A rental firm hires out guard equipment by the week to depots, car parks, building sites and events. It wants a wheeled outdoor security patrol robot that drives a mapped route alone, stops, lifts its cameras above the parked cars and watches by day and night. Hirers scrape it along walls, push it about and return it dirty. The firm's yard must replace damaged outer parts with hand tools. One person must be able to change the battery on site, and to push a dead robot aside without power. Anyone nearby must be able to stop it (ISO 13850).

The robot charges at the firm's existing 48 V docks. Their two contacts are 180 mm above the ground and 80 mm apart.

The maker is a small sheet-metal and machine shop. Two fitters assemble by hand, and tooling for the whole product may cost 60,000 dollars at most.

| Target or limit | Value |
|---|---|
| Yearly volume | 150 |
| Factory cost | 16,000 dollars |
| Height, cameras lowered and level | 1,350 mm |
| Width, length | 750 mm, 1,000 mm at most |
| Mass | 95 kg at most |
| Lens height, raised | 1,500 mm at least, within 30 s |
| View | any bearing without rewinding, half a turn in 4 s; 30° down to 60° up |
| Extra sensor on the cameras | 1 kg |
| Speed | 1.5 m/s at least |
| Ramp, to climb and to stand on | 1 in 8 |
| Clear height under the body, over any bump | 50 mm at least |
| Push on the raised cameras, level ground | 100 N without tipping |
| Steady picture in wind | up to 12 m/s |
| Running time | 10 h at 130 W average |
| Protection | IP54 |

---

**What the weight does to everything else**

I start with a weight list. Body, fixed mast and electronics come to 50 kg, the battery to 15, the running gear to 22, and all that the lift carries to 21. That is 108 kg, not 95, so I run every load at 108 kg, or 1,060 N.

A 1 in 8 ramp with 3% rolling drag needs 1,060 × (0.124 + 0.03) = 163 N at the ground. A 100 N push at 1.75 m must not tip it, so the wheels go as far apart as the shells allow, and the battery goes low.

**Steering without scrubbing**

Four driven tyres steered by skidding are the toughest layout. With a grip of 0.8, 848 N of side force acts 0.3 m from the middle. Each wheel would need 254 N at a 0.25 m lever, or 35 N m, just to turn on the spot. Castors fail on room: a 272 mm wheel with 50 mm of trail sweeps a circle 372 mm across, and two of them fill the width. I drive two tyres in front and put two omni wheels behind. Each has 12 large and 12 small polyurethane rollers between two aluminium star plates.

The tyres are 4.10/3.50-4, on spun steel rim halves. A motor of the torque I need won't fit inside a 4 inch rim, so the motors sit inboard, away from kerbs. Coupled straight to the axle, a 1.27 N m motor with a 10:1 gearbox gives 12.7 N m before losses, against 163 / 2 × 0.136 = 11.1 N m on the ramp. That is too close. A 06B-1 chain, 12 to 23 teeth, raises it to about 22 N m and keeps the weight on the wheel off the gearbox. At the 45 N m peak the chain pulls 45 / 0.035 = 1.29 kN; it breaks at 8.9 kN. The inner 6004 wheel bearing then carries 1.29 × 90 / 29 = 4.0 kN from the chain alone, close to its static rating of about 5 kN, so it is a weak spot. Before release I must add the kerb shocks, and space the two bearings wider if the sum passes 5 kN.

The spring brake holds 1.3 × 10 × 23 / 12 = 25 N m per wheel, and the ramp asks for 8.9. A key-locked knob at the tail lifts both brakes through Bowden cables, so a dead robot can be pushed. While it is out, it also opens both channels of the stop circuit.

Each wheel hangs on a 190 mm swing arm with a coil-over shock absorber: 22 mm of travel up and 8 mm down. At rest the spring is squeezed 10 mm, so 42 × 10 = 420 N; the arm's levers turn that into 236 N at the wheel. Arm, housing and hub are the same pieces at all four corners.

**A wet tub under a dry bay**

Moving arms need slots in the hull, and I can't seal those to IP54 cheaply. So I split the body. The lower tub is drained and holds only sealed units and greased drives. The electronics stand on a floor pan above it, under shells closed with foam tape. A fan draws filtered air through this bay.

Tub and pan are 2 mm S235, cut by laser and welded; only the tub is bent. Aluminium 3 mm thick would weigh 8.1 kg/m² against 15.7. The cost aim and the yard's repairs decide for steel, which any workshop can straighten and weld. Whether the weight is acceptable is for the firm to say.

Injection moulds for panels up to 760 mm long would use up the tooling money. The shells are therefore vacuum-formed ABS, 2.9 mm thick, on cheap tools. That asks for sloping walls, and for fixing lugs that are bonded on afterwards. The skin is split into eight shells, so a scraped side, skirt, nose or tail is replaced alone; deck and cowl are bonded together. A skirt comes off with four screws.

**Getting the cameras over a car roof**

A fixed mast with lenses at 1,500 mm breaks the height limit. One telescopic stage with 400 mm of stroke takes the lens axis from 1,267 to 1,667 mm. A belt lift would need a brake. A Tr18 × 4 screw at about 32% efficiency holds by itself.

The lift carries 21 kg, or 206 N. Eight guide faces, each pressed with 140 N, drag with about 8 × 140 × 0.15 = 170 N. The motor gives 0.8 N m, and the 44:66 gears make that 1.2 N m, so the screw pushes 2π × 1.2 × 0.32 / 0.004 = 600 N. At 18 mm/s the stroke takes 22 s.

The two mast sections are aluminium extrusions, 114 and 96 mm square. In each row of acetal pads, two are solid and two are sprung, which takes up the extrusions' tolerance. Fully raised, the rows are 158 mm apart, so the mast stands without play up to 140 × 0.158 = 22 N m. I estimate about 10 N m from a 12 m/s wind. On a 1 in 8 ramp the lifted weight adds about 206 × 0.124 × 0.6 = 15 N m. With the wind that makes 25, so for now watching is for level ground. If the firm also wants it on ramps, which I ask, the pads need stiffer springs. A pressure-sensitive edge under the camera box sends the lift back up if it meets a finger.

**The head**

One wide housing for both cameras would be lost whole after one blow. I use two, one on each end of a hollow 25 mm tilt shaft, so that they balance. Pan and tilt each have the same drive unit: a 0.42 N m stepper with a 60:1 worm. A belt would need current or a brake to hold against wind, while this worm's lead angle of 3.6° locks. It gives about 0.42 × 60 × 0.3 = 7.5 N m at low speed and half of that running. A 1 kg sensor, centred 40 mm ahead of a camera's face, needs 9.81 × 0.15 = 1.5 N m.

The pan base and T-housing are sand-cast A356, since both are hollow and 150 a year won't pay for a die. The walls of the box under them are sintered nylon, with no tool at all; four posts between aluminium plates carry the head.

**Cables**

The mast cable climbs a fixed 12 mm conduit, then a coil that stretches with the lift. A 24-way slip ring passes the pan axis, and the tilt shaft's 14 mm bore takes the leads into both housings. The drive current runs in 10 mm² cores through a 60 A fuse, then to each driver in 4 mm² cores behind 30 A.

**Building and mending it**

The fitters build both axles on the bench and lower them into the tub. The upper body is built on its floor pan, with its frame and lifting column, and is bolted down with eight M6 screws. Wheels, camera box and head follow, then the battery, and the skirts last. Chains and motors are reached through the front one of two floor hatches. The tail comes off with nine screws and bares main and branch fuses, computers and power board. The battery slides out to the right after ten screws: four for the skirt, four for its bracket and two in the battery.

**Check against the brief**

- Height: met as drawn, 1,350 mm with the cameras level, but with nothing left for tolerances. If the first unit stands taller, both mast sections must be cut shorter by the excess. Tilted up, the sunshields swing to about 1,430 mm.
- Width and length: met, 654 and 901 mm over the charging contacts.
- Mass: missed, about 108 kg. Steel sheet is part of the reason. Tub and pan take about 1.4 m² of it, so aluminium would save 1.4 × 7.6 = 11 kg. The frame and bars welded to them, about 4 kg of steel, must then be aluminium too; half as thick again, they save 4 × 0.48 = 2 kg more. That leaves about 95 kg, right at the limit and on estimated weights, costs more and is harder to mend, so I ask the firm: will it take 108 kg, or pay for aluminium, with the 95 still to be proved on the scales?
- Lens height: met, 1,667 mm in 22 s.
- View: met on paper. Pan is endless, half a turn takes 2.6 s plus starting and stopping, and tilt runs from 45° down to 90° up. The camera backs pass the pan base by only about 1.6 mm, so this needs checking on the first unit.
- Extra sensor: met. The tilt drive has the torque, but without mounting points the head couldn't hold the sensor. The thermal camera's front therefore has four blind M4 holes for a bracket, 9 mm deep in a rim of 12; the zoom camera's face is only 6 mm thick. The upper and lower pairs are 109 mm apart, so the sensor's overhang pulls at a pair with only 9.81 × 0.04 / 0.109 = 3.6 N. The bracket must leave the lenses clear.
- Speed: met, 2.1 m/s at 150 rpm.
- Ramp: met for torque and brakes. Grip of the front tyres on a wet ramp is to be tested.
- Clear height: to be tested. The lowest screw heads are 82 mm up, and 59 mm at full bump, less a few millimetres of tyre squash. If that takes more than 9 mm, the shocks' stops must act sooner.
- Push: met. 1,060 × 0.25 / 1.75 = 151 N, or about 130 N once the springs lean.
- Wind: to be tested. The worm drives' backlash lets the cameras swing 0.08°; if that shows at 30x zoom, both axes need a friction brake.
- Running time: to be tested. 48 × 30 / 130 = 11 h leaves only a tenth for cold and an ageing battery. Worn to 80%, it lasts 8.9 h; if the firm wants 10 h even then, the pack must grow to 34 Ah at least, which adds about 2 kg.
- IP54: to be tested. The seams rely on well-squeezed tape.
- Dock: met at ride height, with strips 26 mm high centred at 180 mm and 80 mm apart.
- Outer parts: to be tested in the yard. Screws hold the shells, but a side shell needs nose and tail off and the deck raised first, and deck and cowl need the camera box off the mast.
- Stop: not met yet. For someone in front, a button at the tail alone would lie 449 + 398 = 847 mm behind the nose's front, beyond screen and mast. The nose therefore carries a second one at its upper left, 449 − 352 = 97 mm back and about 460 mm up. Each button has a contact in both channels of the stop circuit, so either one stops the robot. But both sit below the 600 mm that ISO 13850 advises as a minimum, so the fixed mast must carry another, which isn't in the model yet. Reach from all sides is to be tested against ISO 13850.
- Battery change and pushing by one person: to be tested. The battery weighs 15 kg.
- Route and night watch: to be tested. Lidar, depth camera, thermal camera and infrared lamps are in the model; the driving software isn't.
- Cost and tooling at 150 a year: not costed. Both must be priced against 16,000 and 60,000 dollars before release. Formed shells, steel sheet, shared corner parts and the shared worm drive serve them.

The model that follows has tub and pan in steel, not aluminium. I won't release it before the firm has answered on the mass.

design.py (build123d, millimetres) builds the pieces and their assembly, and ends with product, the parts list, where each made piece names the folder of its shop programs. Its other words: bodies: what moves as one, the first standing still; joins: how the copies of a body hold; joints: a tree, each at 0 in the pose drawn; stops: copies that meet at the end of a range; loops: pins that close a linkage; couples: gears, screws, belts and cables; rolls: how it runs on the floor; springs: their two ends; cables: drawn only; order: each copy with the way it comes from, and how far; show: about six seconds of the product at work; along: threaded on before the wire is fixed; bends: pressed aside as the other moves; yearly: how many are made in a year; spec: the ratings, loads, sizes and flows of such a product; drives: what moves each axis; tools: tool points with their payload. Part 1 of 6:

FILE: design.py
"""T1 security patrol robot: the nose points to -y, its left is +x, and the mast stands on the origin."""

import math

from build123d import *


# Wheels
WHEEL_R = 136
FRONT_Y, REAR_Y = -304, 296
TYRE_X, TYRE_W, TREAD_PITCHES = 250, 84, 32  # the tyres run 8 clear of the shells
BEAD_R, RIM_R, RIM_W, RIM_T, RIM_BEND = 50.8, 63, 30, 2, 4  # 4 inch bead seat; the width is that of one half
WHEEL_BOLTS, WHEEL_BOLT_R = 5, 35
RIM_BOLT_R, VALVE_AT = 31, (180 / WHEEL_BOLTS, 11.5)  # the rim's own bolts; angle and height of the valve
ROLLERS, ROLLER_R, ROLLER_L, ROLLER_PIN = 12, 30, 30, (6, 45)  # they leave each spoke a neck of 9
ROLLER_BUSH_L, ROLLER_RIBS = 32, 8  # the bush stands out at both ends, and takes the thrust
SMALL_R, SMALL_L, SMALL_CROWN, SMALL_PIN = 11, 16, 1.5, (5, 26)
SMALL_BUSH = (9, 17)  # it too takes the thrust
STAR_T, STAR_SCREW_R, ROLLER_GAP = 8, 95, 0.7

# Swing arms, chains and wheel bearings; lengths along an axle count from the middle plane
ARM_L, ARM_RISE, ARM_SWING = 190, 12, (-2.4, 6.8)
ARM_IN, ARM_OUT = (120, 126), (164, 174)
SHOCK_PIN, TIE_PIN, TIE_D = (58, 52), (160, 42), 12
SHOCK_L, SHOCK_LEAN, SHOCK_SEAT = 140, 26, 37
PIVOT_D, PIVOT_SPIGOT, PIVOT_END = 16, 26, 181.8
CHAIN_PITCH, CHAIN_ROLLER, CHAIN_PLATE, CHAIN_W = 9.525, 6.35, 8.26, (5.72, 13.5)  # ISO 606 06B-1: 8.9 kN, against a pull of 630 N rated and 1290 N peak
CHAIN_LINKS, CHAIN_CENTRES, CHAIN_SLOT = 44, 125.1, (-0.5, 2.5)  # the slots take up wear
SPROCKET_TEETH, SPROCKET_HUB, SPROCKET_L, SPROCKET_X, TOOTH_W, SPROCKET_SCREW = (23, 12), (30, 25), (28, 25), 133, 5.3, 15  # at the wheel and at the motor
SHOULDERS, SHOULDER_L, ACCESS_HOLE = {6: (8, 11, 13, 5.5), 8: (10, 13, 16, 7)}, 10, 11  # ISO 7379: shoulder, length of thread, head and its height
MOTOR_D, MOTOR_L, MOTOR_PILOT, MOTOR_BOLT_R, BRAKE_LEVER = 90, 114, 50, 35, (68, -93)
BRAKE_FACE, BRAKE_SCREW_R, SHEATH_STOP = 8 - MOTOR_L, 31.5, (45, 20)  # the Bowden sheath ends this far from the lever, on a tab this wide
HOUSING_D, HOUSING_SPIGOT, HOUSING_BOLT_R, HOUSING_END = 56, 28, 22, 236.5
WHEEL_BEARING_X = (191, 220)
BAFFLE_GAP = 3  # to the tub's wall: room for the arm's play, and for its flexing in turns
HUB_X = (232, 238, TYRE_X - RIM_T, 268)  # spacer ring, back and face of the flange, end of the boss
HUB_BOSS, HUB_KEY_X, SPROCKET_KEY_X, SHAFT_TIP = 36, 252, SPROCKET_X + SPROCKET_L[0] / 2 + 0.2, 289

# Chassis
STEEL, BEND_R = 2, 2
TUB_X, TUB_Z, TUB_FLANGE = 185, (87, 310), 25
BEAM_X, BEAM_Y, BEAM_Z = 148, (-430, -385.4), (197, 256)
NECK_X, NECK_Y = 150, (-400, -366)
SILL_X, SILL_Y, SILL_Z = 165, -377, 118
FLOOR_Y = (-356, 400)
STERN_Y, STERN_KNEE = 436, 150
VENT, VENT_PITCH, VENT_ROWS, VENT_TOP = (14, 3.5), (20.5, 7.8), 7, 35
PAN_Z = TUB_Z[1] + STEEL
PAN_BOLTS = [(side * 199, y) for side in (1, -1) for y in (-350, -190, 190, 345)]
GUSSET, GUSSET_LEAN, GUSSET_AT = (37, 26, 13, 12), 28, (296, 364, 129)  # base, height, apex, foot; place and heading
GROMMETS, GROMMET_HOLE = [(60, -125), (-60, -125), (-130, 385), (128, 344), (-90, -125), (171, -30), (171, -56), (145, -30)], 16
BATTERY, BATTERY_Y, BATTERY_RAIL, BATTERY_GROOVE, BATTERY_SCREW = (328, 160, 134), -4, (312, 10), (8, 14, 4), 55  # it slides out through the right wall
RAIL_SCREW, DOOR, DOOR_Z, DOOR_SCREW_Y, DOOR_SCREW_Z = (130, 74), (208, 115), (91, 243), 92, (110, 225)
BATTERY_PLUG_X, PLUG_NOSE, PLUG_DEPTH, PLUG_Z = 162, (40, 18), 12, 40
HATCH, HATCH_OPENING, HATCH_PITCH, HATCH_SCREW = (350, 228), (330, 188), 234, (150, 104)
CROSS_BAR, PAN_BAR_Y = (360, 5, 25), (-88, 124)
FAN_Y, FAN_HOLES, FAN_OPENING, OUTLET_Z = -354, 71.5, 70, 370
CHARGE_Z, CHARGE_X, CHARGE_SCREW_X, CHARGE_SPACER = 180, 40, 76, 5
STERN_SENSOR_X, STERN_SENSOR_Z = 130, 252
TUBE, TUBE_WALL, FRAME_Y, RAIL_Z = 20, 1.5, (-250, 300), 470
BRACE_BOLT_Y, DECK_BEARER = 65, (300, 36)
TRAY, TRAY_Y, TRAY_T, TRAY_MOUNT = (480, 190), 235, 3, 15
POWER_BOARD, POWER_BOARD_X, HEAD_BOARD, HEAD_BOARD_X, STROBE_BOARD, BOARD_T = (140, 100), 145, (80, 110), -22, (88, 24), 1.6

# Shells
WALL, COWL_GAP = 2.9, 1.2
TAPE, SEAM, THIN_TAPE, THIN_SEAM, TAPE_W = 3, 2, 2, 1.3, 8  # foam tape, and the gaps that squeeze it by a third
SIDE_X, SIDE_DEPTH = 300, 27
SIDE_EDGE = [(-273, 506), (-373, 432), (-373, 307), (-269, 244), (-23, 244), (47, 306), (358, 306), (385, 335), (385, 455), (330, 506)]
SIDE_BEVELS = [42, 42, 35, 31, 15, 36, 32, 29, 28, 39]
SKIRT_X, SKIRT_DEPTH = 302, 18
SKIRT_EDGE = [(-272, 243.5), (-326, 150), (-285, 92), (407, 92), (425, 138), (398, 186), (51, 186), (-26, 243.5)]
SKIRT_BEVELS = [13, 13, 17, 14, 13, 11, 14, 11]
DECK_X, DECK_Z = 152, 519
NOSE_X, NOSE_Y, NOSE_Z = 150, -449, (275, 401)
TAIL_X, TAIL_Y, TAIL_Z = 185, 442, (PAN_Z + SEAM, 428)
NOTCH = (125, 110, 9)
OBLONG, OBLONG_Z, OBLONG_DEPTH, NOSE_WINDOW = (132, 42), 338, 9, (110, 22, 2)
LIGHT = [(158, 315), (284, 343), (288, 348), (288, 390), (276, 390), (276, 350), (158, 322)]
COWL_X, COWL_DRAFT, COWL_Z, COWL_EDGE_R, COWL_FLANGE = 148.5, 1.5, 559, 6, 168
COWL_FRONT, COWL_TOP_Y, COWL_REAR_Y = (-446, 407), (-312, 135), 184
PLINTH_X, PLINTH_FRONT, PLINTH_REAR, PLINTH_Z = (120, 108), (-278, -248), (102, 90), 578
SCREEN, SCREEN_UP, SCREEN_BACK, VESA = (276, 180), 99, (260, 164, 22), 75
CLAMP_T, CLAMP_DRAW = 3, 1.5  # the screen's clamp, and how far its screws spring it
LIDAR_Y, LIDAR_D, LIDAR_FLANGE, LIDAR_SCREW_R = -209, 50, 72, 31
BUTTON_X, BUTTON_UP, BUTTON_HOLE, BUTTON_DEPTH = {"Stop button": 0, "Key switch": -80}, 60, 22.5, 47  # 22 mm panel devices on the tail's slope
NOSE_STOP = (85, 100)  # the front stop button's place on the left brow, from the nose's corner
RELEASE_X, RELEASE_D, RELEASE_HOLE, RELEASE_BRACKET = 128, 29, 32, 48  # the brake release stands on the frame, and reaches through the tail
TAIL_BAR, TAIL_BAR_UP, TAIL_SCREW_PITCH, TAIL_STAY_X = (24, 3, 85), 107, 85, (100, 235)  # width, thickness and wing of the bar under the tail's top edge
LUG, LUG_HOLE, LUG_NEAR_HOLE = (50, 20, 5, 30), 40, 12  # reach, foot, thickness, width
LUG_PLAY = 6.6  # holes for the lugs' M5 screws: the shells grow 1.4 more than the frame in 40 K
RAIL_X = SIDE_X + SIDE_DEPTH - WALL - LUG_HOLE
UPPER_LUG_Y, LOWER_LUG_Y, END_LUG_X, CHEEK_LUG_X, TAIL_LUG_X = (-200, 20, 260), (-200, 0), 110, 270, 238
SKIRT_RAIL, SKIRT_RAIL_Y, SKIRT_RAIL_Z, LUG_FOOT_HOLE = (15, 50, 2), (-275, 390), 140, 13
SKIRT_RAIL_X = SKIRT_X + SKIRT_DEPTH - WALL - SKIRT_RAIL[0]

# Mast
STROKE = 400
MAST, MAST_BEVEL, MAST_WALL, MAST_PORT, MAST_GROOVE, MAST_GROOVE_R = 114, 8, 4, 47, 18, 0.8
INNER, INNER_BEVEL, INNER_PORT = 96, 16, 33
FOOT_Z, MAST_TOP, COLLAR, CAP_T = PAN_Z + 20, 967, 120, 7
MAST_WIPER_T, SAFETY_EDGE_T, EDGE_LEAD, MAST_DRAIN = 2, 6, (54, 20), (-28, -47)
FOOT_BOLT = (60, 70)
CONDUIT_D, CONDUIT_BEND, CONDUIT_X, CONDUIT_Z = 12, 24, (35, 85), (FOOT_Z - 7.5, 795)
STOP_DISC, STEADY_SLEEVE = (49, 3), (12, 11)
STEADY, STEADY_PLAY, STEADY_GRIP = (22, 10), 0.7, CONDUIT_D - 0.1  # width of its arms and thickness, play in the inner mast, hole that is pushed on the conduit
NUT_PLATE_Z, PAD, PAD_LIP = (347, 359), (50, 60, 4.97), (2, 3)
PAD_FLOAT, PAD_LEAD_IN, PAD_SPRING, PAD_SPRING_X = 0.8, 0.8, (19, 24, 2), 15  # room behind a sprung pad; bore, outside and fitted height of its wave springs
SCREW_D, SCREW_COLLAR, NUT_D, NUT_L, NUT_FLANGE, NUT_BOLT_Y, LEAD = 18, 1.5, 28, 36, 8, 19, 4  # Tr18 x 4: its root of 13.5 stands over the journal of 12
LIMIT_SENSORS, LIMIT_GAP, LIMIT_LEAD, BUFFER_Y, RETAINER_X = [(19.5, -12), (34, 16)], 1.5, (35, -16), 36, 17
LIFT_MODULE, LIFT_TEETH, LIFT_GEAR_Z, GEAR_HUB, GEAR_SPACER = 1.5, (44, 66), (296, 306), (24, 15), 5
LIFT_MOTOR_Y, LIFT_MOTOR_Z, LIFT_MOTOR_BOLT_R = LIFT_MODULE * sum(LIFT_TEETH) / 2, PAN_Z + 5, 17.5

# Camera box
BOX, BOX_CORNER, BOX_WALL, LID_CHAMFER = 200, 12, 3, 2.5
BOX_Z = (983, 1016, 1045, 1083, 1089)  # bottom, crease, band, lid, top
BOX_CHIN, BOX_SIDE_BEVEL = 26, (7, 12)
TOP_PLATE, TOP_PLATE_Z, POST, BOX_SCREW = (180, 138), (986, 992), (83, 62), (72, 40)
EYE_Z, EYE_D, EYE_SCREW = 1058, 14, 13
TRIM, TRIM_T = [(33, BOX_Z[2]), (18, 1028), (18, 980)], 1.4
STROBE, STROBE_Z, STROBE_LENS, STROBE_SCREW = (100, 34, 12), 1015, (93, 28, 2), (40, 8)

# Head
BASE_R, BASE_WALL, BASE_TOP, BASE_BOLT_R = 96.5, 8.5, 1164, 92
BOSS_R, BOSS_Z, PAN_BEARING_Z = 43, (1134, 1180), 1137
TURNTABLE_R, TURNTABLE_Z, TURNTABLE_BOLT_R, SPINDLE_BOLT_R, SPINDLE_BORE = 80, (1188, 1194), 75, 32, 13
TILT_Z, BARREL_R, BARREL_X, BARREL_TOP, NECK_R, NECK_Z, CAST_WALL = 1267, 88, 90, 79, 87, 1165.5, 6
COVER_R, COVER_T, COVER_SPIGOT_R, COVER_BOLT_R, TILT_BEARING_X = 76, 7, 62, 69.5, 66
TEE_MOUTH_R, TEE_FLANGE = 70, 16
SPINDLE_CAP, SPINDLE_SCREW_R, SPINDLE_SOCKET_Z, ROTOR_D = (32, 3), 9.5, (1106, 1126), 8
TILT_RANGE, TILT_OVERRUN, STOP_PIN_R, DOWEL_D = (-45, 90), 3, 19.5, 4
DOWEL_SLOT, DOWEL_DEPTH = (DOWEL_D + 0.6, DOWEL_D + 0.05), 6  # one dowel sets the pan base in a reamed hole, the other clocks it in a slot that points at the first
NECK_POCKET, NECK_POCKET_X, NECK_POCKET_Z = (20, 12), 22, 1201
WORM_D, WORM_TEETH, WORM_FACE, WORM_BLOCK, WORM_BOLT = 16, 60, 12, (56, 42), 12  # module 1, one start
WORM_CENTRES = (WORM_D + WORM_TEETH) / 2
NEMA_HOLES, WORM_RETAINER, WORM_SLOT, HOME_SCREW = 31, 14.2, (8.5, 17), (24, 10.3)  # NEMA 17 face
STEPPER_L, MOTOR_NICHE = 38, (80.5, -41, 11, 46)  # radius, angle, size and height of its room in the pan base
WORM_PIVOT, ECCENTRIC, ECCENTRIC_THROW, ECCENTRIC_COLLAR = (22, -7.5), 6, 0.5, (8, 1.2)  # the pan worm swings into mesh about a dowel
SHAFT_D, SHAFT_BORE, SHAFT_END, SHAFT_LEADS, SLIP_RING_SCREW_R = 25, 14, 112, 42, 23
CAMERA_X, CAMERA_R, CAMERA_FLAT, CAMERA_PORT_R = 149, 63, 57, 56.5
CAMERA_Y = (-110, -84, 92, 98)  # face, front and rear end of the tube, back
CAMERA_HUB, CAMERA_HUB_L, CAMERA_HUB_SPIGOT, CAMERA_HUB_BOLT_R, CAMERA_KEY_X = 55, 20, 35, 22.5, SHAFT_END - 6
HUB_CORD, HUB_GROOVE, HUB_GROOVE_Z = 4.5, 32.2, (2, 7.6)  # the O-ring is squeezed by 20%, and fills 79% of its groove
VENT_PLUG, VENT_PLUG_RISE = 8, 35
BACK_CHAMFER = 2.5  # the camera backs swing past the pan base as they tilt up
LENS_D, ZOOM_RECESS, WIPER_DROP, APERTURE_D, THERMAL_D, FACE_T = 56, 104, 43, 100, 21, 6
RECESS_DEPTH, WIPER_HUB, WIPER_RANGE, WIPER_SCREWS, WIPER_SCREW_SEAT = 2, 15, 105, [(4.5, 0), (-4.5, 0)], 3.4
WIPER_LUG, WIPER_OVERRUN = (12, 2), 2  # reach and radius of its two stop lugs
LAMPS, LAMP_D, PORTS, PORT_D = [(x, y) for x in (-22, 22) for y in (-18, 18)], 33, [(0, 33), (0, -33)], 16
APERTURE_LUG = (52, 5)  # place and radius of the two lugs that clock the aperture plate
SENSOR_HOLES, SENSOR_DEPTH = (15, 54.5), 9  # blind M4 holes in the thermal front, for the bracket of an extra sensor
SLED, SLED_DROP, SLED_SCREWS, SLED_FOOT_X = (32, 8), 30, (118, 158), 9  # with the zoom block it rings at about 90 Hz
SHIELD_R, SHIELD_RISE, SHIELD_WRAP, SHIELD_DROP, SHIELD_Y, SHIELD_SCREW_Y = 62, 21, 145, 36, (-142, -131, 99), (-74, 45)
SHIELD_BUFFER, SHIELD_BUFFER_Y = (8, 19), -79  # it stands on the housing's crown, and the sunshield squeezes it by 1

CLEARANCE = {1.6: 1.8, 2.5: 2.9, 3: 3.4, 4: 4.5, 5: 5.5, 6: 6.6, 8: 9}
PITCH = {1.6: 0.35, 2.5: 0.45, 3: 0.5, 4: 0.7, 5: 0.8, 6: 1, 8: 1.25}
BEARINGS = {"608": (8, 22, 7), "6001": (12, 28, 8), "6004": (20, 42, 12), "6005": (25, 47, 12), "6008": (40, 68, 15)}
TIGHT = 0.02  # an N7 seat lies this much under its bearing
SNUG = 0.01  # a k5 seat stands this much over its bearing's bore
ON, UNDER = (Align.CENTER, Align.CENTER, Align.MIN), (Align.CENTER, Align.CENTER, Align.MAX)


def sin(degrees):
    return math.sin(math.radians(degrees))


def cos(degrees):
    return math.cos(math.radians(degrees))


def polar(r, degrees):
    return r * cos(degrees), r * sin(degrees)


def circle_of(r, count, start=0):
    return [polar(r, start + 360 * k / count) for k in range(count)]


def corners(x, y):
    return [(x, y), (-x, y), (-x, -y), (x, -y)]


def mirrored(points):
    """A whole outline from its right half."""
    return [*points, *((-x, y) for x, y in reversed(points))]


def quartered(points):
    """A whole outline from its first quarter."""
    return [(x * c - y * s, x * s + y * c) for c, s in ((1, 0), (0, 1), (-1, 0), (0, -1)) for x, y in points]


def octagon(size, bevel):
    return quartered([(size / 2, size / 2 - bevel), (size / 2 - bevel, size / 2)])


def inset(points, amounts):
    """An anticlockwise outline with each edge moved in by its own amount."""
    moved = []
    for k, point in enumerate(points):
        before, after = Vector(point) - Vector(points[k - 1]), Vector(points[(k + 1) % len(points)]) - Vector(point)
        n, m = Vector(-before.Y, before.X).normalized(), Vector(-after.Y, after.X).normalized()
        turn = n.X * m.Y - n.Y * m.X
        moved.append((point[0] + (amounts[k - 1] * m.Y - amounts[k] * n.Y) / turn, point[1] + (amounts[k] * n.X - amounts[k - 1] * m.X) / turn))
    return moved


def level(z):
    return Plane.XY.offset(z)


def under(z):
    return Plane((0, 0, z), (1, 0, 0), (0, 0, -1))


def across(y):
    """The plane at y, seen from the front: it is drawn in x and z."""
    return Plane.XZ.offset(-y)


def along(x):
    """The plane at x, seen from the left: it is drawn in y and z."""
    return Plane.YZ.offset(x)


def outline(points, plane=Plane.XY, corner=0):
    anticlockwise = sum(a[0] * b[1] - a[1] * b[0] for a, b in zip(points, [*points[1:], points[0]])) > 0
    with BuildSketch(plane) as sketch:
        Polygon(*(points if anticlockwise else points[::-1]), align=None)
        if corner:
            fillet(sketch.vertices(), corner)
    return sketch.sketch


def half_section(*points):
    """Radius and height of a round piece."""
    return outline(list(points), Plane.XZ)


def discs(points, d, plane=Plane.XY):
    with BuildSketch(plane) as sketch:
        with Locations(*points):
            Circle(d / 2)
    return sketch.sketch


def pads(points, length, width, corner=0, plane=Plane.XY):
    """Rectangles; with a corner radius of half the width they are slots."""
    with BuildSketch(plane) as sketch:
        with Locations(*points):
            if corner == width / 2:
                SlotOverall(length, width)
            elif corner:
                RectangleRounded(length, width, corner)
            else:
                Rectangle(length, width)
    return sketch.sketch


def wrapped(circles):
    """The outline that a string takes round circles (x, y, r), listed anticlockwise."""
    ways = [math.degrees(math.atan2(b[1] - a[1], b[0] - a[0]) - math.acos((a[2] - b[2]) / math.dist(a[:2], b[:2]))) for a, b in zip(circles, [*circles[1:], circles[0]])]
    rim = lambda k, angle: Vector(circles[k][:2]) + Vector(polar(circles[k][2], angle))
    with BuildSketch() as sketch:
        with BuildLine():
            for k, way in enumerate(ways):
                ThreePointArc(rim(k, ways[k - 1]), rim(k, ways[k - 1] + (way - ways[k - 1]) % 360 / 2), rim(k, way))
                Line(rim(k, way), rim((k + 1) % len(ways), way))
        make_face()
    return sketch.sketch


def folded(points, plane=Plane.XY, t=STEEL, r=BEND_R):
    """The section of bent sheet that lies to the left of a line through the points."""
    line = [Vector(p) for p in points]
    ways = [(b - a).normalized() for a, b in zip(line, line[1:])]
    normals = [Vector(-w.Y, w.X) for w in ways]
    far = [p + (n + m) * (t / (1 + n.dot(m))) for p, n, m in zip(line, [normals[0], *normals], [*normals, normals[-1]])]
    with BuildSketch(plane) as sketch:
        add(outline([(p.X, p.Y) for p in line + far[::-1]]))
        for k in range(1, len(line) - 1):
            left = ways[k - 1].cross(ways[k]).Z > 0
            fillet(sketch.vertices().sort_by_distance(far[k] if left else line[k])[0], r)
            fillet(sketch.vertices().sort_by_distance(line[k] if left else far[k])[0], r + t)
    return sketch.sketch


def gear_outline(module, teeth, backlash, plane=Plane.XY):
    """Involute teeth of 20 degrees; the first points along x."""
    pitch_r = module * teeth / 2
    involute = lambda r: math.degrees(math.tan(a := math.acos(min(1, pitch_r * cos(20) / r))) - a)
    half = lambda r: 90 / teeth - math.degrees(backlash / 2 / pitch_r) + involute(pitch_r) - involute(r)
    radii = (pitch_r - 1.25 * module, pitch_r, pitch_r + module)
    with BuildSketch(plane) as sketch:
        with BuildLine():
            for middle in (360 * k / teeth for k in range(teeth)):
                rise, fall = ([polar(r, middle + side * half(r)) for r in radii] for side in (-1, 1))
                ThreePointArc(*rise)
                Line(rise[2], fall[2])
                ThreePointArc(*fall[::-1])
                Line(fall[0], polar(radii[0], middle + 360 / teeth - half(radii[0])))
        make_face()
    return sketch.sketch


def holes(face, points, d, depth):
    extrude(discs(points, d, face), -depth, mode=Mode.SUBTRACT)


def countersunk(face, points, size, depth):
    """Clearance holes for ISO 10642 screws."""
    holes(face, points, CLEARANCE[size], depth)
    with Locations(*[face.location * Pos(*p) for p in points]):
        Cone(0, 1.12 * size, 1.12 * size, align=UNDER, mode=Mode.SUBTRACT)


def keyway(bore, key, low, high):
    """DIN 6885 keyway in a hub, toward +x."""
    extrude(pads([(HUB_KEYWAY[key] / 2 + bore / 4, 0)], HUB_KEYWAY[key] + bore / 2, key, plane=level(low)), high - low, mode=Mode.SUBTRACT)


def key_seat(shaft, key, length, z):
    """DIN 6885 seat in a shaft along z, toward +x."""
    extrude(pads([(z, 0)], length, key, key / 2, Plane((shaft / 2 - SEAT_DEPTH[key], 0, 0), (0, 0, 1), (1, 0, 0))), key, mode=Mode.SUBTRACT)


HUB_KEYWAY, SEAT_DEPTH = {4: 1.8, 5: 2.3, 6: 2.8}, {4: 2.5, 5: 3, 6: 3.5}


# ---------------------------------------------------------------- Shells


def facet(a, b, c, inside):
    """The plane through three points, facing away from a point inside."""
    normal = (Vector(b) - Vector(a)).cross(Vector(c) - Vector(a))
    return Plane(a, z_dir=normal if normal.dot(Vector(a) - Vector(inside)) > 0 else -normal)


def both_sides(a, b, c, inside):
    return [facet(*((side * x, y, z) for x, y, z in (a, b, c)), inside) for side in (1, -1)]


def crosswise(a, b, inside):
    """The facet that runs across the robot through two points (y, z)."""
    return facet((0, *a), (0, *b), (1, *a), inside)


def faceted(facets, depth, size, edge_r=0):
    """What lies that deep behind all the facets, within a block (half width, y from, y to, z from)."""
    with BuildPart() as body:
        extrude(pads([(0, (size[1] + size[2]) / 2)], 2 * size[0], size[2] - size[1], plane=level(size[3])), 500)
        for plane in facets:
            split(bisect_by=plane.offset(-depth), keep=Keep.BOTTOM)
        if edge_r:
            fillet([edge for edge in body.edges() if edge.center().Z > size[3] + 1], edge_r - depth)
    return body.part


HULL_MIDDLE = (0, 0, 400)
SIDE_POINTS = [(SIDE_X, y, z) for y, z in SIDE_EDGE]
NOSE_CORNER, TAIL_CORNER = (NOSE_X, NOSE_Y, NOSE_Z[1]), (TAIL_X, TAIL_Y, TAIL_Z[1])
CHEEKS = both_sides(NOSE_CORNER, SIDE_POINTS[1], SIDE_POINTS[2], HULL_MIDDLE)
BROWS = both_sides(NOSE_CORNER, SIDE_POINTS[0], SIDE_POINTS[1], HULL_MIDDLE)
BROW_MIDDLE = Plane(NOSE_CORNER, z_dir=(0, BROWS[0].z_dir.Y, BROWS[0].z_dir.Z))
HAUNCHES = both_sides(TAIL_CORNER, SIDE_POINTS[8], SIDE_POINTS[9], HULL_MIDDLE)
HAUNCH_MIDDLE = Plane(TAIL_CORNER, z_dir=(0, HAUNCHES[0].z_dir.Y, HAUNCHES[0].z_dir.Z))
DECK_SLOPES = both_sides((DECK_X, 0, DECK_Z), SIDE_POINTS[0], SIDE_POINTS[9], HULL_MIDDLE)
NOSE_FACETS = [across(NOSE_Y), *CHEEKS, *BROWS, BROW_MIDDLE]
TAIL_FACETS = [Plane(TAIL_CORNER, z_dir=(0, 1, 0)), *both_sides(TAIL_CORNER, SIDE_POINTS[7], SIDE_POINTS[8], HULL_MIDDLE), *HAUNCHES, HAUNCH_MIDDLE]
DECK_FACETS = [level(DECK_Z), *DECK_SLOPES]
COWL_SLOPE = crosswise(COWL_FRONT, (COWL_TOP_Y[0], COWL_Z), HULL_MIDDLE)
COWL_FACETS = [level(COWL_Z), COWL_SLOPE, crosswise((COWL_TOP_Y[1], COWL_Z), (COWL_REAR_Y, DECK_Z), HULL_MIDDLE),
               *(Plane((side * COWL_X, 0, COWL_Z), z_dir=(side * cos(COWL_DRAFT), 0, sin(COWL_DRAFT))) for side in (1, -1))]
PLINTH_FACETS = [level(PLINTH_Z), *(crosswise((foot, COWL_Z), (top, PLINTH_Z), (0, -80, COWL_Z)) for foot, top in (PLINTH_FRONT, PLINTH_REAR)),
                 *both_sides((PLINTH_X[0], 0, COWL_Z), (PLINTH_X[0], 1, COWL_Z), (PLINTH_X[1], 0, PLINTH_Z), (0, 0, COWL_Z))]
SCREEN_FACE = Plane((0, *COWL_FRONT), (1, 0, 0), COWL_SLOPE.z_dir).location * Pos(0, SCREEN_UP)
CLAMP_BACK = -SCREEN_BACK[2] - CLAMP_DRAW - CLAMP_T
EDGE_X = SIDE_X - SEAM
TAIL_SLOPE = Plane((0, *TAIL_CORNER[1:]), (1, 0, 0), HAUNCH_MIDDLE.z_dir).location
TAIL_PANEL, TAIL_BAR_SEAT = TAIL_SLOPE * Pos(0, -BUTTON_UP), TAIL_SLOPE * Pos(0, -TAIL_BAR_UP, -WALL)
NOSE_PANEL = Plane(NOSE_CORNER, (-BROWS[0].z_dir.Y, BROWS[0].z_dir.X, 0), BROWS[0].z_dir).location * Pos(*NOSE_STOP)
HAUNCH_ANGLE = HAUNCHES[0].z_dir.get_angle(HAUNCH_MIDDLE.z_dir)
HAUNCH_CREASE = TAIL_X - WALL * math.tan(math.radians(HAUNCH_ANGLE / 2))  # inside the tail
TAIL_SCREWS = [*(Pos(k * TAIL_SCREW_PITCH, 0) for k in range(-2, 3)), *(Pos(side * HAUNCH_CREASE, 0) * Rot(0, side * HAUNCH_ANGLE, 0) * Pos(side * (3 * TAIL_SCREW_PITCH - TAIL_X), 0) for side in (1, -1))]
RELEASE_SEAT = TAIL_PANEL * Pos(RELEASE_X, 0, -WALL - TAIL_BAR[1])
FAN_SCREWS = corners(FAN_HOLES / 2, FAN_HOLES / 2)
TAIL_HEEL = (285, TAIL_Y - (285 - TAIL_X) * (TAIL_Y - SIDE_EDGE[7][0]) / (SIDE_X - TAIL_X))  # where the tail's lower edge leaves the floor pan


def deck_z(x):
    return DECK_Z - max(x - DECK_X, 0) * (DECK_Z - SIDE_EDGE[0][1]) / (SIDE_X - DECK_X)


def cowl_x(z):
    return COWL_X + (COWL_Z - z) * sin(COWL_DRAFT)


def deck_end(plane, x):
    """Where the deck ends behind a facet of the nose or tail."""
    behind = plane.offset(-WALL - THIN_SEAM)
    return x, behind.origin.Y - (behind.z_dir.X * (x - behind.origin.X) + behind.z_dir.Z * (deck_z(x) - behind.origin.Z)) / behind.z_dir.Y


def bevelled(edge, bevels, depth, wall, low=0):
    """A flat-topped body on an outline, with a bevel of its own on each edge."""
    rings = [[(x, y, z) for x, y in inset(edge, [(b * z + wall * math.hypot(b, depth)) / depth for b in bevels])] for z in (low, depth - wall)]
    sides = [[rings[0][k - 1], rings[0][k], rings[1][k], rings[1][k - 1]] for k in range(len(edge))]
    return Solid(Shell([Face(Wire.make_polygon(points)) for points in rings + sides])).fix()


def make_side_shell(hand=1):
    with BuildPart() as shell:
        add(bevelled(SIDE_EDGE, SIDE_BEVELS, SIDE_DEPTH, 0))
        fillet([edge for edge in shell.edges() if edge.center().Z > 1], WALL)
        add(bevelled(SIDE_EDGE, SIDE_BEVELS, SIDE_DEPTH, WALL, -1), mode=Mode.SUBTRACT)
        if hand < 0:
            mirror(about=Plane.YZ, mode=Mode.REPLACE)
    return shell.part


def make_skirt(hand=1):
    with BuildPart() as skirt:
        add(bevelled(SKIRT_EDGE, SKIRT_BEVELS, SKIRT_DEPTH, 0))
        fillet([edge for edge in skirt.edges() if edge.center().Z > 1], WALL)
        add(bevelled(SKIRT_EDGE, SKIRT_BEVELS, SKIRT_DEPTH, WALL, -1), mode=Mode.SUBTRACT)
        if hand < 0:
            mirror(about=Plane.YZ, mode=Mode.REPLACE)
    return skirt.part


def nose_body(depth):
    return faceted(NOSE_FACETS, depth, (SIDE_X + 20, NOSE_Y - 10, -250, NOSE_Z[0] - 20))


def light_outline(hand, y, grown=0, corner=2.2):
    return outline([(hand * x, z) for x, z in inset(LIGHT, [-grown] * len(LIGHT))], across(y), corner)


def nose_trim():
    trim = [(NOTCH[1], NOSE_Z[0] + NOTCH[2]), (NOTCH[0], NOSE_Z[0]), (NOSE_X, NOSE_Z[0]), (EDGE_X, SIDE_EDGE[2][1]), (EDGE_X, deck_z(EDGE_X)), (DECK_X, DECK_Z),
            (cowl_x(DECK_Z) + COWL_GAP, DECK_Z), (cowl_x(NOSE_Z[1]) + COWL_GAP, NOSE_Z[1] - 2)]
    with BuildSketch(across(0)) as sketch:
        add(outline(mirrored(trim)))
        fillet([v for v in sketch.vertices() if abs(v.Y - NOSE_Z[1] + 2) < 0.1], 5.5)
    return sketch.sketch


def make_nose():
    with BuildPart() as nose:
        add(nose_body(0))
        add(nose_body(WALL), mode=Mode.SUBTRACT)
        extrude(nose_trim(), 500, mode=Mode.INTERSECT)
        extrude(pads([(0, OBLONG_Z)], *OBLONG, OBLONG[1] / 2, across(0)), 500, mode=Mode.SUBTRACT)
        for hand in (1, -1):
            extrude(light_outline(hand, 0), 500, mode=Mode.SUBTRACT)
        holes(Plane(NOSE_PANEL), [(0, 0)], BUTTON_HOLE, 10)
    return nose.part


def tail_body(depth):
    return faceted(TAIL_FACETS, depth, (SIDE_X + 20, 310, TAIL_Y + 10, TAIL_Z[0] - 20))


def tail_trim():
    return outline(mirrored([(TAIL_HEEL[0], TAIL_Z[0]), (EDGE_X, SIDE_EDGE[7][1] - 8), (EDGE_X, deck_z(EDGE_X)), (DECK_X, DECK_Z)]), across(500))


def make_tail():
    with BuildPart() as tail:
        add(tail_body(0))
        add(tail_body(WALL), mode=Mode.SUBTRACT)
        extrude(tail_trim(), 500, mode=Mode.INTERSECT)
        holes(Plane(TAIL_PANEL), [(x, 0) for x in BUTTON_X.values()], BUTTON_HOLE, 10)
        holes(Plane(TAIL_PANEL), [(RELEASE_X, 0)], RELEASE_HOLE, 10)
        for at in TAIL_SCREWS:
            holes(Plane(TAIL_BAR_SEAT * at * Pos(0, 0, WALL)), [(0, 0)], LUG_PLAY, 10)
        holes(across(TAIL_Y - 10), [(0, OUTLET_Z)], FAN_OPENING, 20)  # the cooling air leaves here
        holes(across(TAIL_Y - 10), [(x, OUTLET_Z + z) for x, z in FAN_SCREWS], CLEARANCE[5], 20)
    return tail.part


def deck_body(depth):
    return faceted(DECK_FACETS, depth, (SIDE_X + 20, -320, 380, DECK_Z - 40))


def deck_trim():
    opening = cowl_x(DECK_Z) + COWL_GAP
    trim = [(opening, COWL_REAR_Y + 5), deck_end(BROWS[0], opening), deck_end(BROWS[0], EDGE_X), deck_end(HAUNCHES[0], EDGE_X), deck_end(HAUNCHES[0], TAIL_X), deck_end(HAUNCH_MIDDLE, DECK_X)]
    with BuildSketch(level(DECK_Z - 30)) as sketch:
        add(outline(mirrored(trim)))
        fillet([v for v in sketch.vertices() if abs(v.Y - trim[0][1]) < 0.1], 5.5)
    return sketch.sketch


def make_deck():
    with BuildPart() as deck:
        add(deck_body(0))
        add(deck_body(WALL), mode=Mode.SUBTRACT)
        extrude(deck_trim(), 40, mode=Mode.INTERSECT)
    return deck.part


def cowl_body(depth):
    """Screen cowl and plinth on a flange that lies under the deck and the nose."""
    low = COWL_FRONT[1] - 22
    with BuildPart() as body:
        add(faceted([*DECK_FACETS, *(brow.offset(-COWL_GAP) for brow in (*BROWS, BROW_MIDDLE))], WALL + 0.05 + depth, (COWL_FLANGE + 20, -480, 230, low)))
        add(faceted(COWL_FACETS, depth, (200, -500, 400, low), COWL_EDGE_R) & Solid.make_box(400, 720, 300, Plane((-200, -490, low))))
        add(faceted(PLINTH_FACETS, depth, (200, -400, 200, COWL_Z - 10), COWL_EDGE_R))
    return body.part


def cowl_trim():
    return outline(mirrored([(NOSE_X - 4, NOSE_Y + 4), (COWL_FLANGE, NOSE_Y + 18), (COWL_FLANGE, COWL_REAR_Y + 22)]), level(COWL_FRONT[1] - 20))


def mast_opening():
    return outline(octagon(MAST + 2, MAST_BEVEL), level(PLINTH_Z), 6)


def screen_window():
    return pads([(0, 0)], SCREEN_BACK[0] + 2, SCREEN_BACK[1] + 2, 5.5, Plane(SCREEN_FACE))


def make_cowl():
    with BuildPart() as cowl:
        add(cowl_body(0))
        add(cowl_body(WALL), mode=Mode.SUBTRACT)
        extrude(cowl_trim(), 300, mode=Mode.INTERSECT)
        extrude(mast_opening(), -10, mode=Mode.SUBTRACT)
        holes(level(PLINTH_Z), [(0, LIDAR_Y)], LIDAR_D + 1, 10)
        holes(level(PLINTH_Z), [(x, y + LIDAR_Y) for x, y in circle_of(LIDAR_SCREW_R, 3, 90)], CLEARANCE[3], 10)
        extrude(screen_window(), 5, both=True, mode=Mode.SUBTRACT)
    return cowl.part


def cheek_layer(hand, outer, inner):
    """The slab between two depths behind a cheek of the nose."""
    cheek = CHEEKS[hand < 0].offset(-outer)
    with BuildPart() as slab:
        extrude(pads([(0, 0)], 500, 500, plane=cheek), outer - inner)
    return slab.part


def make_light_guide(hand=1):
    with BuildPart() as guide:
        add(cheek_layer(hand, 0, WALL + 2.5) & Solid.extrude(light_outline(hand, 0, -0.3).face(), (0, -500, 0)))
        add(cheek_layer(hand, WALL + 0.1, WALL + 2.5) & Solid.extrude(light_outline(hand, 0, 2.5).face(), (0, -500, 0)))  # bonding flange
    return guide.part


def make_nose_insert():
    length, width = OBLONG[0] - 0.6, OBLONG[1] - 0.6
    slot = lambda less, z: pads([(0, 0)], length - 2 * less, width - 2 * less, width / 2 - less, level(z))
    with BuildPart() as insert:
        extrude(slot(0, 0.5), -OBLONG_DEPTH - 4.5)
        extrude(slot(-4.5, -WALL - 0.1), -2.5)  # bonding flange
        extrude(slot(1.5, 0.5), -OBLONG_DEPTH - 0.5, taper=38, mode=Mode.SUBTRACT)
        extrude(pads([(0, 0)], NOSE_WINDOW[0] - 8, NOSE_WINDOW[1] - 4, NOSE_WINDOW[1] / 2 - 2), -OBLONG_DEPTH - 5, mode=Mode.SUBTRACT)
        extrude(pads([(0, 0)], NOSE_WINDOW[0] + 0.4, NOSE_WINDOW[1] + 0.4, NOSE_WINDOW[1] / 2 + 0.2), -OBLONG_DEPTH - NOSE_WINDOW[2], mode=Mode.SUBTRACT)
    return insert.part


def make_nose_window():
    """Black to the eye and clear to infrared; the depth camera looks through it."""
    with BuildPart() as window:
        extrude(pads([(0, 0)], *NOSE_WINDOW[:2], NOSE_WINDOW[1] / 2), NOSE_WINDOW[2])
    return window.part


def make_shell_lug():
    reach, foot, t, width = LUG
    with BuildPart() as lug:
        extrude(outline([(0, 0), (reach, 0), (reach, t), (t, t), (t, foot), (0, foot)], Plane.XZ), width / 2, both=True)
        holes(level(t), [(LUG_HOLE, 0), (LUG_NEAR_HOLE, 0)], 5, t)
    return lug.part


def make_screen_clamp():
    """A spring bridge, drawn unsprung. Its legs stand on the cowl; the screws pull its web to the screen's back, and so press the bezel on its gasket."""
    half, back = SCREEN_BACK[0] / 2 + 8, CLAMP_BACK
    with BuildPart() as clamp:
        extrude(folded([(-half, -WALL), (-half, back), (half, back), (half, -WALL)], Plane.XZ, CLAMP_T, CLAMP_T), 55, both=True)
        holes(level(back + CLAMP_T), corners(VESA / 2, VESA / 2), CLEARANCE[4], CLAMP_T)  # VESA 75
    return clamp.part


def make_mast_gasket():
    """Its edge is drawn 0.5 into the mast's faces, and eight ears, 0.2 oversize, stop the mast's grooves."""
    hole = MAST - 1
    with BuildPart() as gasket:
        extrude(pads([(0, 0)], MAST + 26, MAST + 26, 8), 2)
        extrude(outline(octagon(hole, MAST_BEVEL)), 2, mode=Mode.SUBTRACT)
        extrude(discs(quartered([(hole / 2, side * MAST_GROOVE) for side in (1, -1)]), 2 * MAST_GROOVE_R + 0.4), 2)
    return gasket.part


# ---------------------------------------------------------------- Chassis

AXLES = {"front": Plane((0, FRONT_Y, WHEEL_R), (0, cos(ARM_RISE), sin(ARM_RISE)), (1, 0, 0)).location,
         "rear": Plane((0, REAR_Y, WHEEL_R), (0, -cos(ARM_RISE), sin(ARM_RISE)), (-1, 0, 0)).location}  # x runs along the arms, z along the axle
SHOCK_TOP = (SHOCK_PIN[0] + SHOCK_L * cos(SHOCK_LEAN), SHOCK_PIN[1] + SHOCK_L * sin(SHOCK_LEAN))
TUB_IN, FLOOR_Z = TUB_X - STEEL, TUB_Z[0] + STEEL
FACET_Y = SILL_Y + (TUB_X - SILL_X) * (BEAM_Y[1] - BEAM_Y[0]) / (TUB_X - BEAM_X)
HATCH_Y = [BATTERY_Y + k * HATCH_PITCH for k in (-1, 1)]  # under the drives and the rear arms
HATCH_SCREWS = [(k * HATCH_SCREW[0], side * HATCH_SCREW[1]) for k in (-1, 0, 1) for side in (1, -1)]
HATCH_NUTS = [(x, y + middle) for middle in HATCH_Y for x, y in HATCH_SCREWS]
SPEAKER_Y, SPEAKER_SCREW_X = -295, 40
BATTERY_X, BATTERY_Z = BATTERY[0] / 2 - TUB_X, FLOOR_Z + BATTERY_RAIL[1]
BATTERY_PLUG = Pos(BATTERY_PLUG_X, BATTERY_Y, FLOOR_Z) * Rot(0, 0, 90)
RAIL_SCREWS = [(BATTERY_X + x, BATTERY_Y + y) for x, y in corners(*RAIL_SCREW)]
DOOR_SCREWS = [(side * DOOR_SCREW_Y, z) for side in (1, -1) for z in DOOR_SCREW_Z]
MOTOR_BOLTS = circle_of(MOTOR_BOLT_R, 4)
BRAKE_SCREWS = [polar(BRAKE_SCREW_R, angle) for angle in (30, 90, 150)]
MOTOR_SLOTS = [(CHAIN_CENTRES + sum(CHAIN_SLOT) / 2 + x, y) for x, y in MOTOR_BOLTS]
STERN_SENSORS = [(x, STERN_SENSOR_Z) for x in (-STERN_SENSOR_X, 0, STERN_SENSOR_X)]
GRILLE_FACE = Plane((0, BEAM_Y[0], BEAM_Z[0]), (1, 0, 0), (0, SILL_Z - BEAM_Z[0], BEAM_Y[0] - SILL_Y))
GRILLE_L = math.hypot(BEAM_Z[0] - SILL_Z, SILL_Y - BEAM_Y[0])
FACET_POINTS = [Vector(TUB_X, BEAM_Y[1], BEAM_Z[0]), Vector(BEAM_X, BEAM_Y[0], BEAM_Z[0]), Vector(SILL_X, SILL_Y, SILL_Z), Vector(TUB_X, FACET_Y, SILL_Z)]
FACET_FACE = Plane(FACET_POINTS[1], FACET_POINTS[0] - FACET_POINTS[1], (FACET_POINTS[2] - FACET_POINTS[1]).cross(FACET_POINTS[0] - FACET_POINTS[1]))


def on_side_wall(point):
    """The y and z of a point of the swing arms, at both axles."""
    return [tuple((axle * Pos(*point)).position)[1:] for axle in AXLES.values()]

def make_tub():
    low, top = TUB_Z[0], TUB_Z[1] - STEEL
    with BuildPart() as tub:
        extrude(folded([(-TUB_X - TUB_FLANGE, top), (-TUB_X, top), (-TUB_X, low), (TUB_X, low), (TUB_X, top), (TUB_X + TUB_FLANGE, top)], Plane.XZ), 450, both=True)
        side = [(FLOOR_Y[0], low), (FLOOR_Y[0], low + 6), (SILL_Y, SILL_Z - 5), (SILL_Y, SILL_Z), (FACET_Y + 1.5, SILL_Z), (BEAM_Y[1] + 1.4, BEAM_Z[0]), (BEAM_Y[1] + 1.4, BEAM_Z[1]), (NECK_Y[1] + 1.6, BEAM_Z[1]),
                (NECK_Y[1] + 1.6, TUB_Z[1]), (STERN_Y, TUB_Z[1]), (STERN_Y, STERN_KNEE), (FLOOR_Y[1] + 4, low + 6), (FLOOR_Y[1], low + 6), (FLOOR_Y[1], low)]
        extrude(outline(side, Plane.YZ), EDGE_X, both=True, mode=Mode.INTERSECT)
        wall = along(TUB_X)
        extrude(pads([(y, WHEEL_R + 6.5) for y in (FRONT_Y, REAR_Y)], HOUSING_D + 12, HOUSING_D + 34, 30, wall), -2 * TUB_X, mode=Mode.SUBTRACT)  # the wheels' travel
        holes(wall, on_side_wall((ARM_L, 0)), SHOULDERS[8][0], 2 * TUB_X)  # reamed: shoulder screws carry the suspension's shear
        holes(wall, on_side_wall(SHOCK_TOP), SHOULDERS[6][0], 2 * TUB_X)
        holes(wall, [on_side_wall(slot)[0] for slot in MOTOR_SLOTS], ACCESS_HOLE, 2 * TUB_X)  # a driver reaches the motors' screws here
        holes(wall, [(BATTERY_Y + y, z) for y, z in DOOR_SCREWS], 8.75, 2 * TUB_X)  # for M6 clinch nuts
        extrude(pads([(BATTERY_Y, BATTERY_Z + BATTERY[2] / 2)], BATTERY[1] + 6, BATTERY[2] + 4, 4, along(-TUB_X)), STEEL, mode=Mode.SUBTRACT)  # the battery's way out
        holes(level(FLOOR_Z), RAIL_SCREWS, CLEARANCE[5], STEEL)
        holes(Plane(BATTERY_PLUG), unit_feet(UNITS["Battery plug"]), CLEARANCE[4], STEEL)
        holes(level(TUB_Z[1]), PAN_BOLTS, CLEARANCE[6], STEEL)
        extrude(pads([(0, y) for y in HATCH_Y], *HATCH_OPENING, 6, level(low)), STEEL, mode=Mode.SUBTRACT)
        holes(level(FLOOR_Z), HATCH_NUTS, 8.75, STEEL)  # for M6 clinch nuts
    return tub.part


def make_front_beam():
    with BuildPart() as beam:
        extrude(folded([(-TUB_X, BEAM_Y[1]), (-BEAM_X, BEAM_Y[0]), (BEAM_X, BEAM_Y[0]), (TUB_X, BEAM_Y[1])]), BEAM_Z[1] - BEAM_Z[0])
    return beam.part


def make_beam_top():
    with BuildPart() as plate:
        edge = mirrored([(BEAM_X, BEAM_Y[0]), (TUB_X, BEAM_Y[1]), (TUB_X, NECK_Y[1] + 8)])
        extrude(outline(inset(edge, [STEEL + 0.2] * len(edge)), corner=2), STEEL)
    return plate.part


def make_front_neck():
    with BuildPart() as neck:
        extrude(folded([(-TUB_X, NECK_Y[1]), (-NECK_X, NECK_Y[0]), (NECK_X, NECK_Y[0]), (TUB_X, NECK_Y[1])]), TUB_Z[1] - BEAM_Z[1])
    return neck.part


def make_grille():
    slots = [((k - (8 - row % 2) / 2) * VENT_PITCH[0], -VENT_TOP - row * VENT_PITCH[1]) for row in range(VENT_ROWS) for k in range(9 - row % 2)]
    with BuildPart() as grille:
        extrude(outline(mirrored([(SILL_X - 0.6, -GRILLE_L + 0.1), (BEAM_X - 0.4, -1.5)])), -STEEL)
        extrude(pads(slots, *VENT, VENT[1] / 2), -STEEL, mode=Mode.SUBTRACT)
    return grille.part


def make_corner_facet():
    with BuildPart() as plate:
        edge = [tuple(FACET_FACE.to_local_coords(point))[:2] for point in FACET_POINTS]
        extrude(outline(inset(edge, [1, 1, 0.1, 0.3]), level(-STEEL / 2)), STEEL)
    return plate.part


def make_sill():
    with BuildPart() as sill:
        extrude(folded([(FACET_Y + 3, SILL_Z), (SILL_Y - 9, SILL_Z), (FLOOR_Y[0] - 1.4, TUB_Z[0] + 1.4)], Plane.YZ), TUB_IN - 0.2, both=True)
    return sill.part


def make_stern_panel():
    with BuildPart() as panel:
        extrude(folded([(FLOOR_Y[1] + 1.9, TUB_Z[0] + 1.2), (STERN_Y, STERN_KNEE), (STERN_Y, TUB_Z[1])], Plane.YZ), TUB_IN - 0.2, both=True)
        face = across(STERN_Y - STEEL)
        holes(face, STERN_SENSORS, BUTTON_HOLE, STEEL)
        holes(face, [(side * CHARGE_X, CHARGE_Z) for side in (1, -1)], 22, STEEL)
        holes(face, [(side * CHARGE_SCREW_X, CHARGE_Z) for side in (1, -1)], CLEARANCE[5], STEEL)
    return panel.part


def make_cross_bar():  # on edge under the mast foot, and between the hatches
    with BuildPart() as bar:
        Box(*CROSS_BAR, align=ON)
    return bar.part


def make_floor_hatch():
    """The front one carries the speaker; in the rear one its holes drain the tub."""
    with BuildPart() as hatch:
        extrude(pads([(0, 0)], *HATCH, 10), -STEEL)
        holes(level(0), HATCH_SCREWS, CLEARANCE[6], STEEL)
        holes(level(0), [(x, SPEAKER_Y - HATCH_Y[0]) for x in (-SPEAKER_SCREW_X, SPEAKER_SCREW_X)], CLEARANCE[4], STEEL)
    return hatch.part


def make_skirt_bracket():
    """Its two webs stand on edge, and carry the skirt's rail. The right one is also the battery's door."""
    half, reach, (low, high) = DOOR[0] / 2, DOOR[1], DOOR_Z
    with BuildPart() as bracket:
        extrude(folded([(reach, half), (0, half), (0, -half), (reach, -half)], level(low), TRAY_T, TRAY_T), high - low)
        web = [(-5, low), (12, low), (reach, SKIRT_RAIL_Z - 20), (reach, SKIRT_RAIL_Z + 20), (12, high), (-5, high)]
        extrude(outline(web, Plane.XZ), DOOR[0], both=True, mode=Mode.INTERSECT)
        holes(along(TRAY_T), DOOR_SCREWS + [(side * BATTERY_SCREW, BATTERY_Z + BATTERY[2] / 2) for side in (1, -1)], CLEARANCE[6], TRAY_T)
        holes(across(-half), [(SKIRT_RAIL_X - TUB_X - hole, SKIRT_RAIL_Z) for hole in (LUG_NEAR_HOLE, LUG_HOLE)], CLEARANCE[5], DOOR[0])
    return bracket.part


def box_tube(width, height, wall, length):
    with BuildPart() as tube:
        with BuildSketch(level(-length / 2)):
            Rectangle(width, height)
            Rectangle(width - 2 * wall, height - 2 * wall, mode=Mode.SUBTRACT)
        extrude(amount=length)
    return tube.part


RAIL_LUG_Y = [BATTERY_Y + way * (DOOR[0] / 2 + LUG_FOOT_HOLE) for way in (1, -1)]


def make_skirt_rail():
    """It lies in the skirt from end to end, on elastic adhesive. Its lugs are screwed on, so that it keeps its temper: its rear end bears 600 N sideways."""
    width, spots = SKIRT_RAIL[0], [(0, y - sum(SKIRT_RAIL_Y) / 2) for y in RAIL_LUG_Y]
    with BuildPart() as rail:
        add(box_tube(*SKIRT_RAIL, SKIRT_RAIL_Y[1] - SKIRT_RAIL_Y[0]))
        holes(along(width / 2), spots, CLEARANCE[5], width)
        holes(along(width / 2), spots, 10.5, width / 2)  # the head goes in here
    return rail.part


def make_rail_lug():
    with BuildPart() as lug:
        add(make_shell_lug())
        holes(along(LUG[2]), [(0, LUG_FOOT_HOLE)], 5, LUG[2])
    return lug.part


def make_deck_bearer():
    """It sets the rear deck down on the frame's cross tube."""
    return box_tube(DECK_BEARER[1], TUBE, TUBE_WALL, DECK_BEARER[0])


def battery_rail_section():
    side, step, (low, high, depth) = BATTERY[1] / 2, BATTERY_RAIL[1], BATTERY_GROOVE
    return outline([(side - 14, 0), (side + 8, 0), (side + 8, step + high - 0.5), (side - depth + 0.5, step + high - 0.5), (side - depth + 0.5, step + low + 0.5), (side + 0.5, step + low + 0.5), (side + 0.5, step), (side - 14, step)])


def make_battery_rail():
    """The battery slides on its step, and its lip holds the battery down."""
    with BuildPart() as rail:
        extrude(Plane.YZ * battery_rail_section(), BATTERY_RAIL[0] / 2, both=True)
        holes(level(BATTERY_RAIL[1]), corners(*RAIL_SCREW)[:2], 5, BATTERY_RAIL[1])
    return rail.part


def make_charge_block():
    with BuildPart() as block:
        extrude(pads([(0, 0)], 2 * CHARGE_SCREW_X + 20, 40, 6), 12)
        extrude(pads([(CHARGE_X, 0), (-CHARGE_X, 0)], 52.4, 26.4, 4.2, level(12)), -2, mode=Mode.SUBTRACT)
        holes(level(12), [(CHARGE_X, 0), (-CHARGE_X, 0)], CLEARANCE[5], 12)
        holes(level(12), [(CHARGE_SCREW_X, 0), (-CHARGE_SCREW_X, 0)], 5, 12)
    return block.part


def make_charge_strip():
    with BuildPart() as strip:
        extrude(pads([(0, 0)], 52, 26, 4), 5)
        countersunk(level(5), [(0, 0)], 5, 5)
    return strip.part


# Bought boxes: length, width and height, the places of their copies, and their sockets
UNITS = {"Servo driver": (76, 120, 36), "Contactor": (70, 40, 52), "Main fuse": (84, 26, 28), "Converter 24 V": (74, 74, 32), "Converter 12 V": (74, 74, 32), "Router": (96, 70, 30), "Computer": (130, 120, 50),
         "Battery plug": (84, 36, 60), "Branch fuse": (70, 26, 28), "Driver fuse": (70, 26, 28), "Precharge relay": (60, 36, 30), "Depth camera": (90, 26, 38)}
PAN_UNITS = {"Servo driver": [(130, -230), (-130, -230)], "Contactor": [(0, -280)], "Main fuse": [(0, 362)], "Converter 24 V": [(190, 20)], "Converter 12 V": [(-190, 20)], "Router": [(-200, -90)],
             "Branch fuse": [(-80, 362)], "Driver fuse": [(0, -237)], "Precharge relay": [(0, -195)], "Depth camera": [(0, -422)]}
SOCKETS = {"Servo driver": 3, "Contactor": 4, "Main fuse": 6, "Converter 24 V": 2, "Converter 12 V": 2, "Router": 7, "Computer": 8, "Battery plug": 6, "Branch fuse": 4, "Driver fuse": 4, "Precharge relay": 2, "Depth camera": 1}
SOCKET_PITCH, SOCKET_H = 13, 7
COMPUTER_X = (-150, -10)
TRAY_MOUNTS = [(x, y) for x in (-TRAY[0] / 2 + 12, 0, TRAY[0] / 2 - 12) for y in (-TRAY[1] / 2 + 12, TRAY[1] / 2 - 12)]


def unit_feet(size, at=(0, 0)):
    """Boxes over 100 long stand on four screws, the others on two."""
    return [(at[0] + x, at[1] + y) for x, y in corners(size[0] / 2 - 8, size[1] / 2 - 8)[::1 if max(size) > 100 else 2]]


def unit_sockets(name):
    return [((k - (SOCKETS[name] - 1) / 2) * SOCKET_PITCH, 9 - UNITS[name][1] / 2) for k in range(SOCKETS[name])]


def board_holes(size, x=0):
    return [(x + u, v) for u, v in corners(size[0] / 2 - 5, size[1] / 2 - 5)]


def power_board_holes(x=0):
    return [*board_holes(POWER_BOARD, x), (x, 28), (x, -28)]


def lug_at(point, reach, foot):
    """A lug bonded at the point; its tongue points along reach and its foot along foot."""
    return Plane(point, reach, foot).location


def lug_holes(lugs):
    return [lug * Pos(LUG_HOLE, 0) for lug in lugs]


def cheek_lug(hand):
    cheek = CHEEKS[hand < 0]
    share = (CHEEK_LUG_X - NOSE_X) / (SIDE_X - NOSE_X)
    return lug_at(Vector(hand * CHEEK_LUG_X, NOSE_Y + share * (SIDE_EDGE[1][0] - NOSE_Y), PAN_Z) - cheek.z_dir * WALL, -cheek.z_dir, (0, 0, 1))
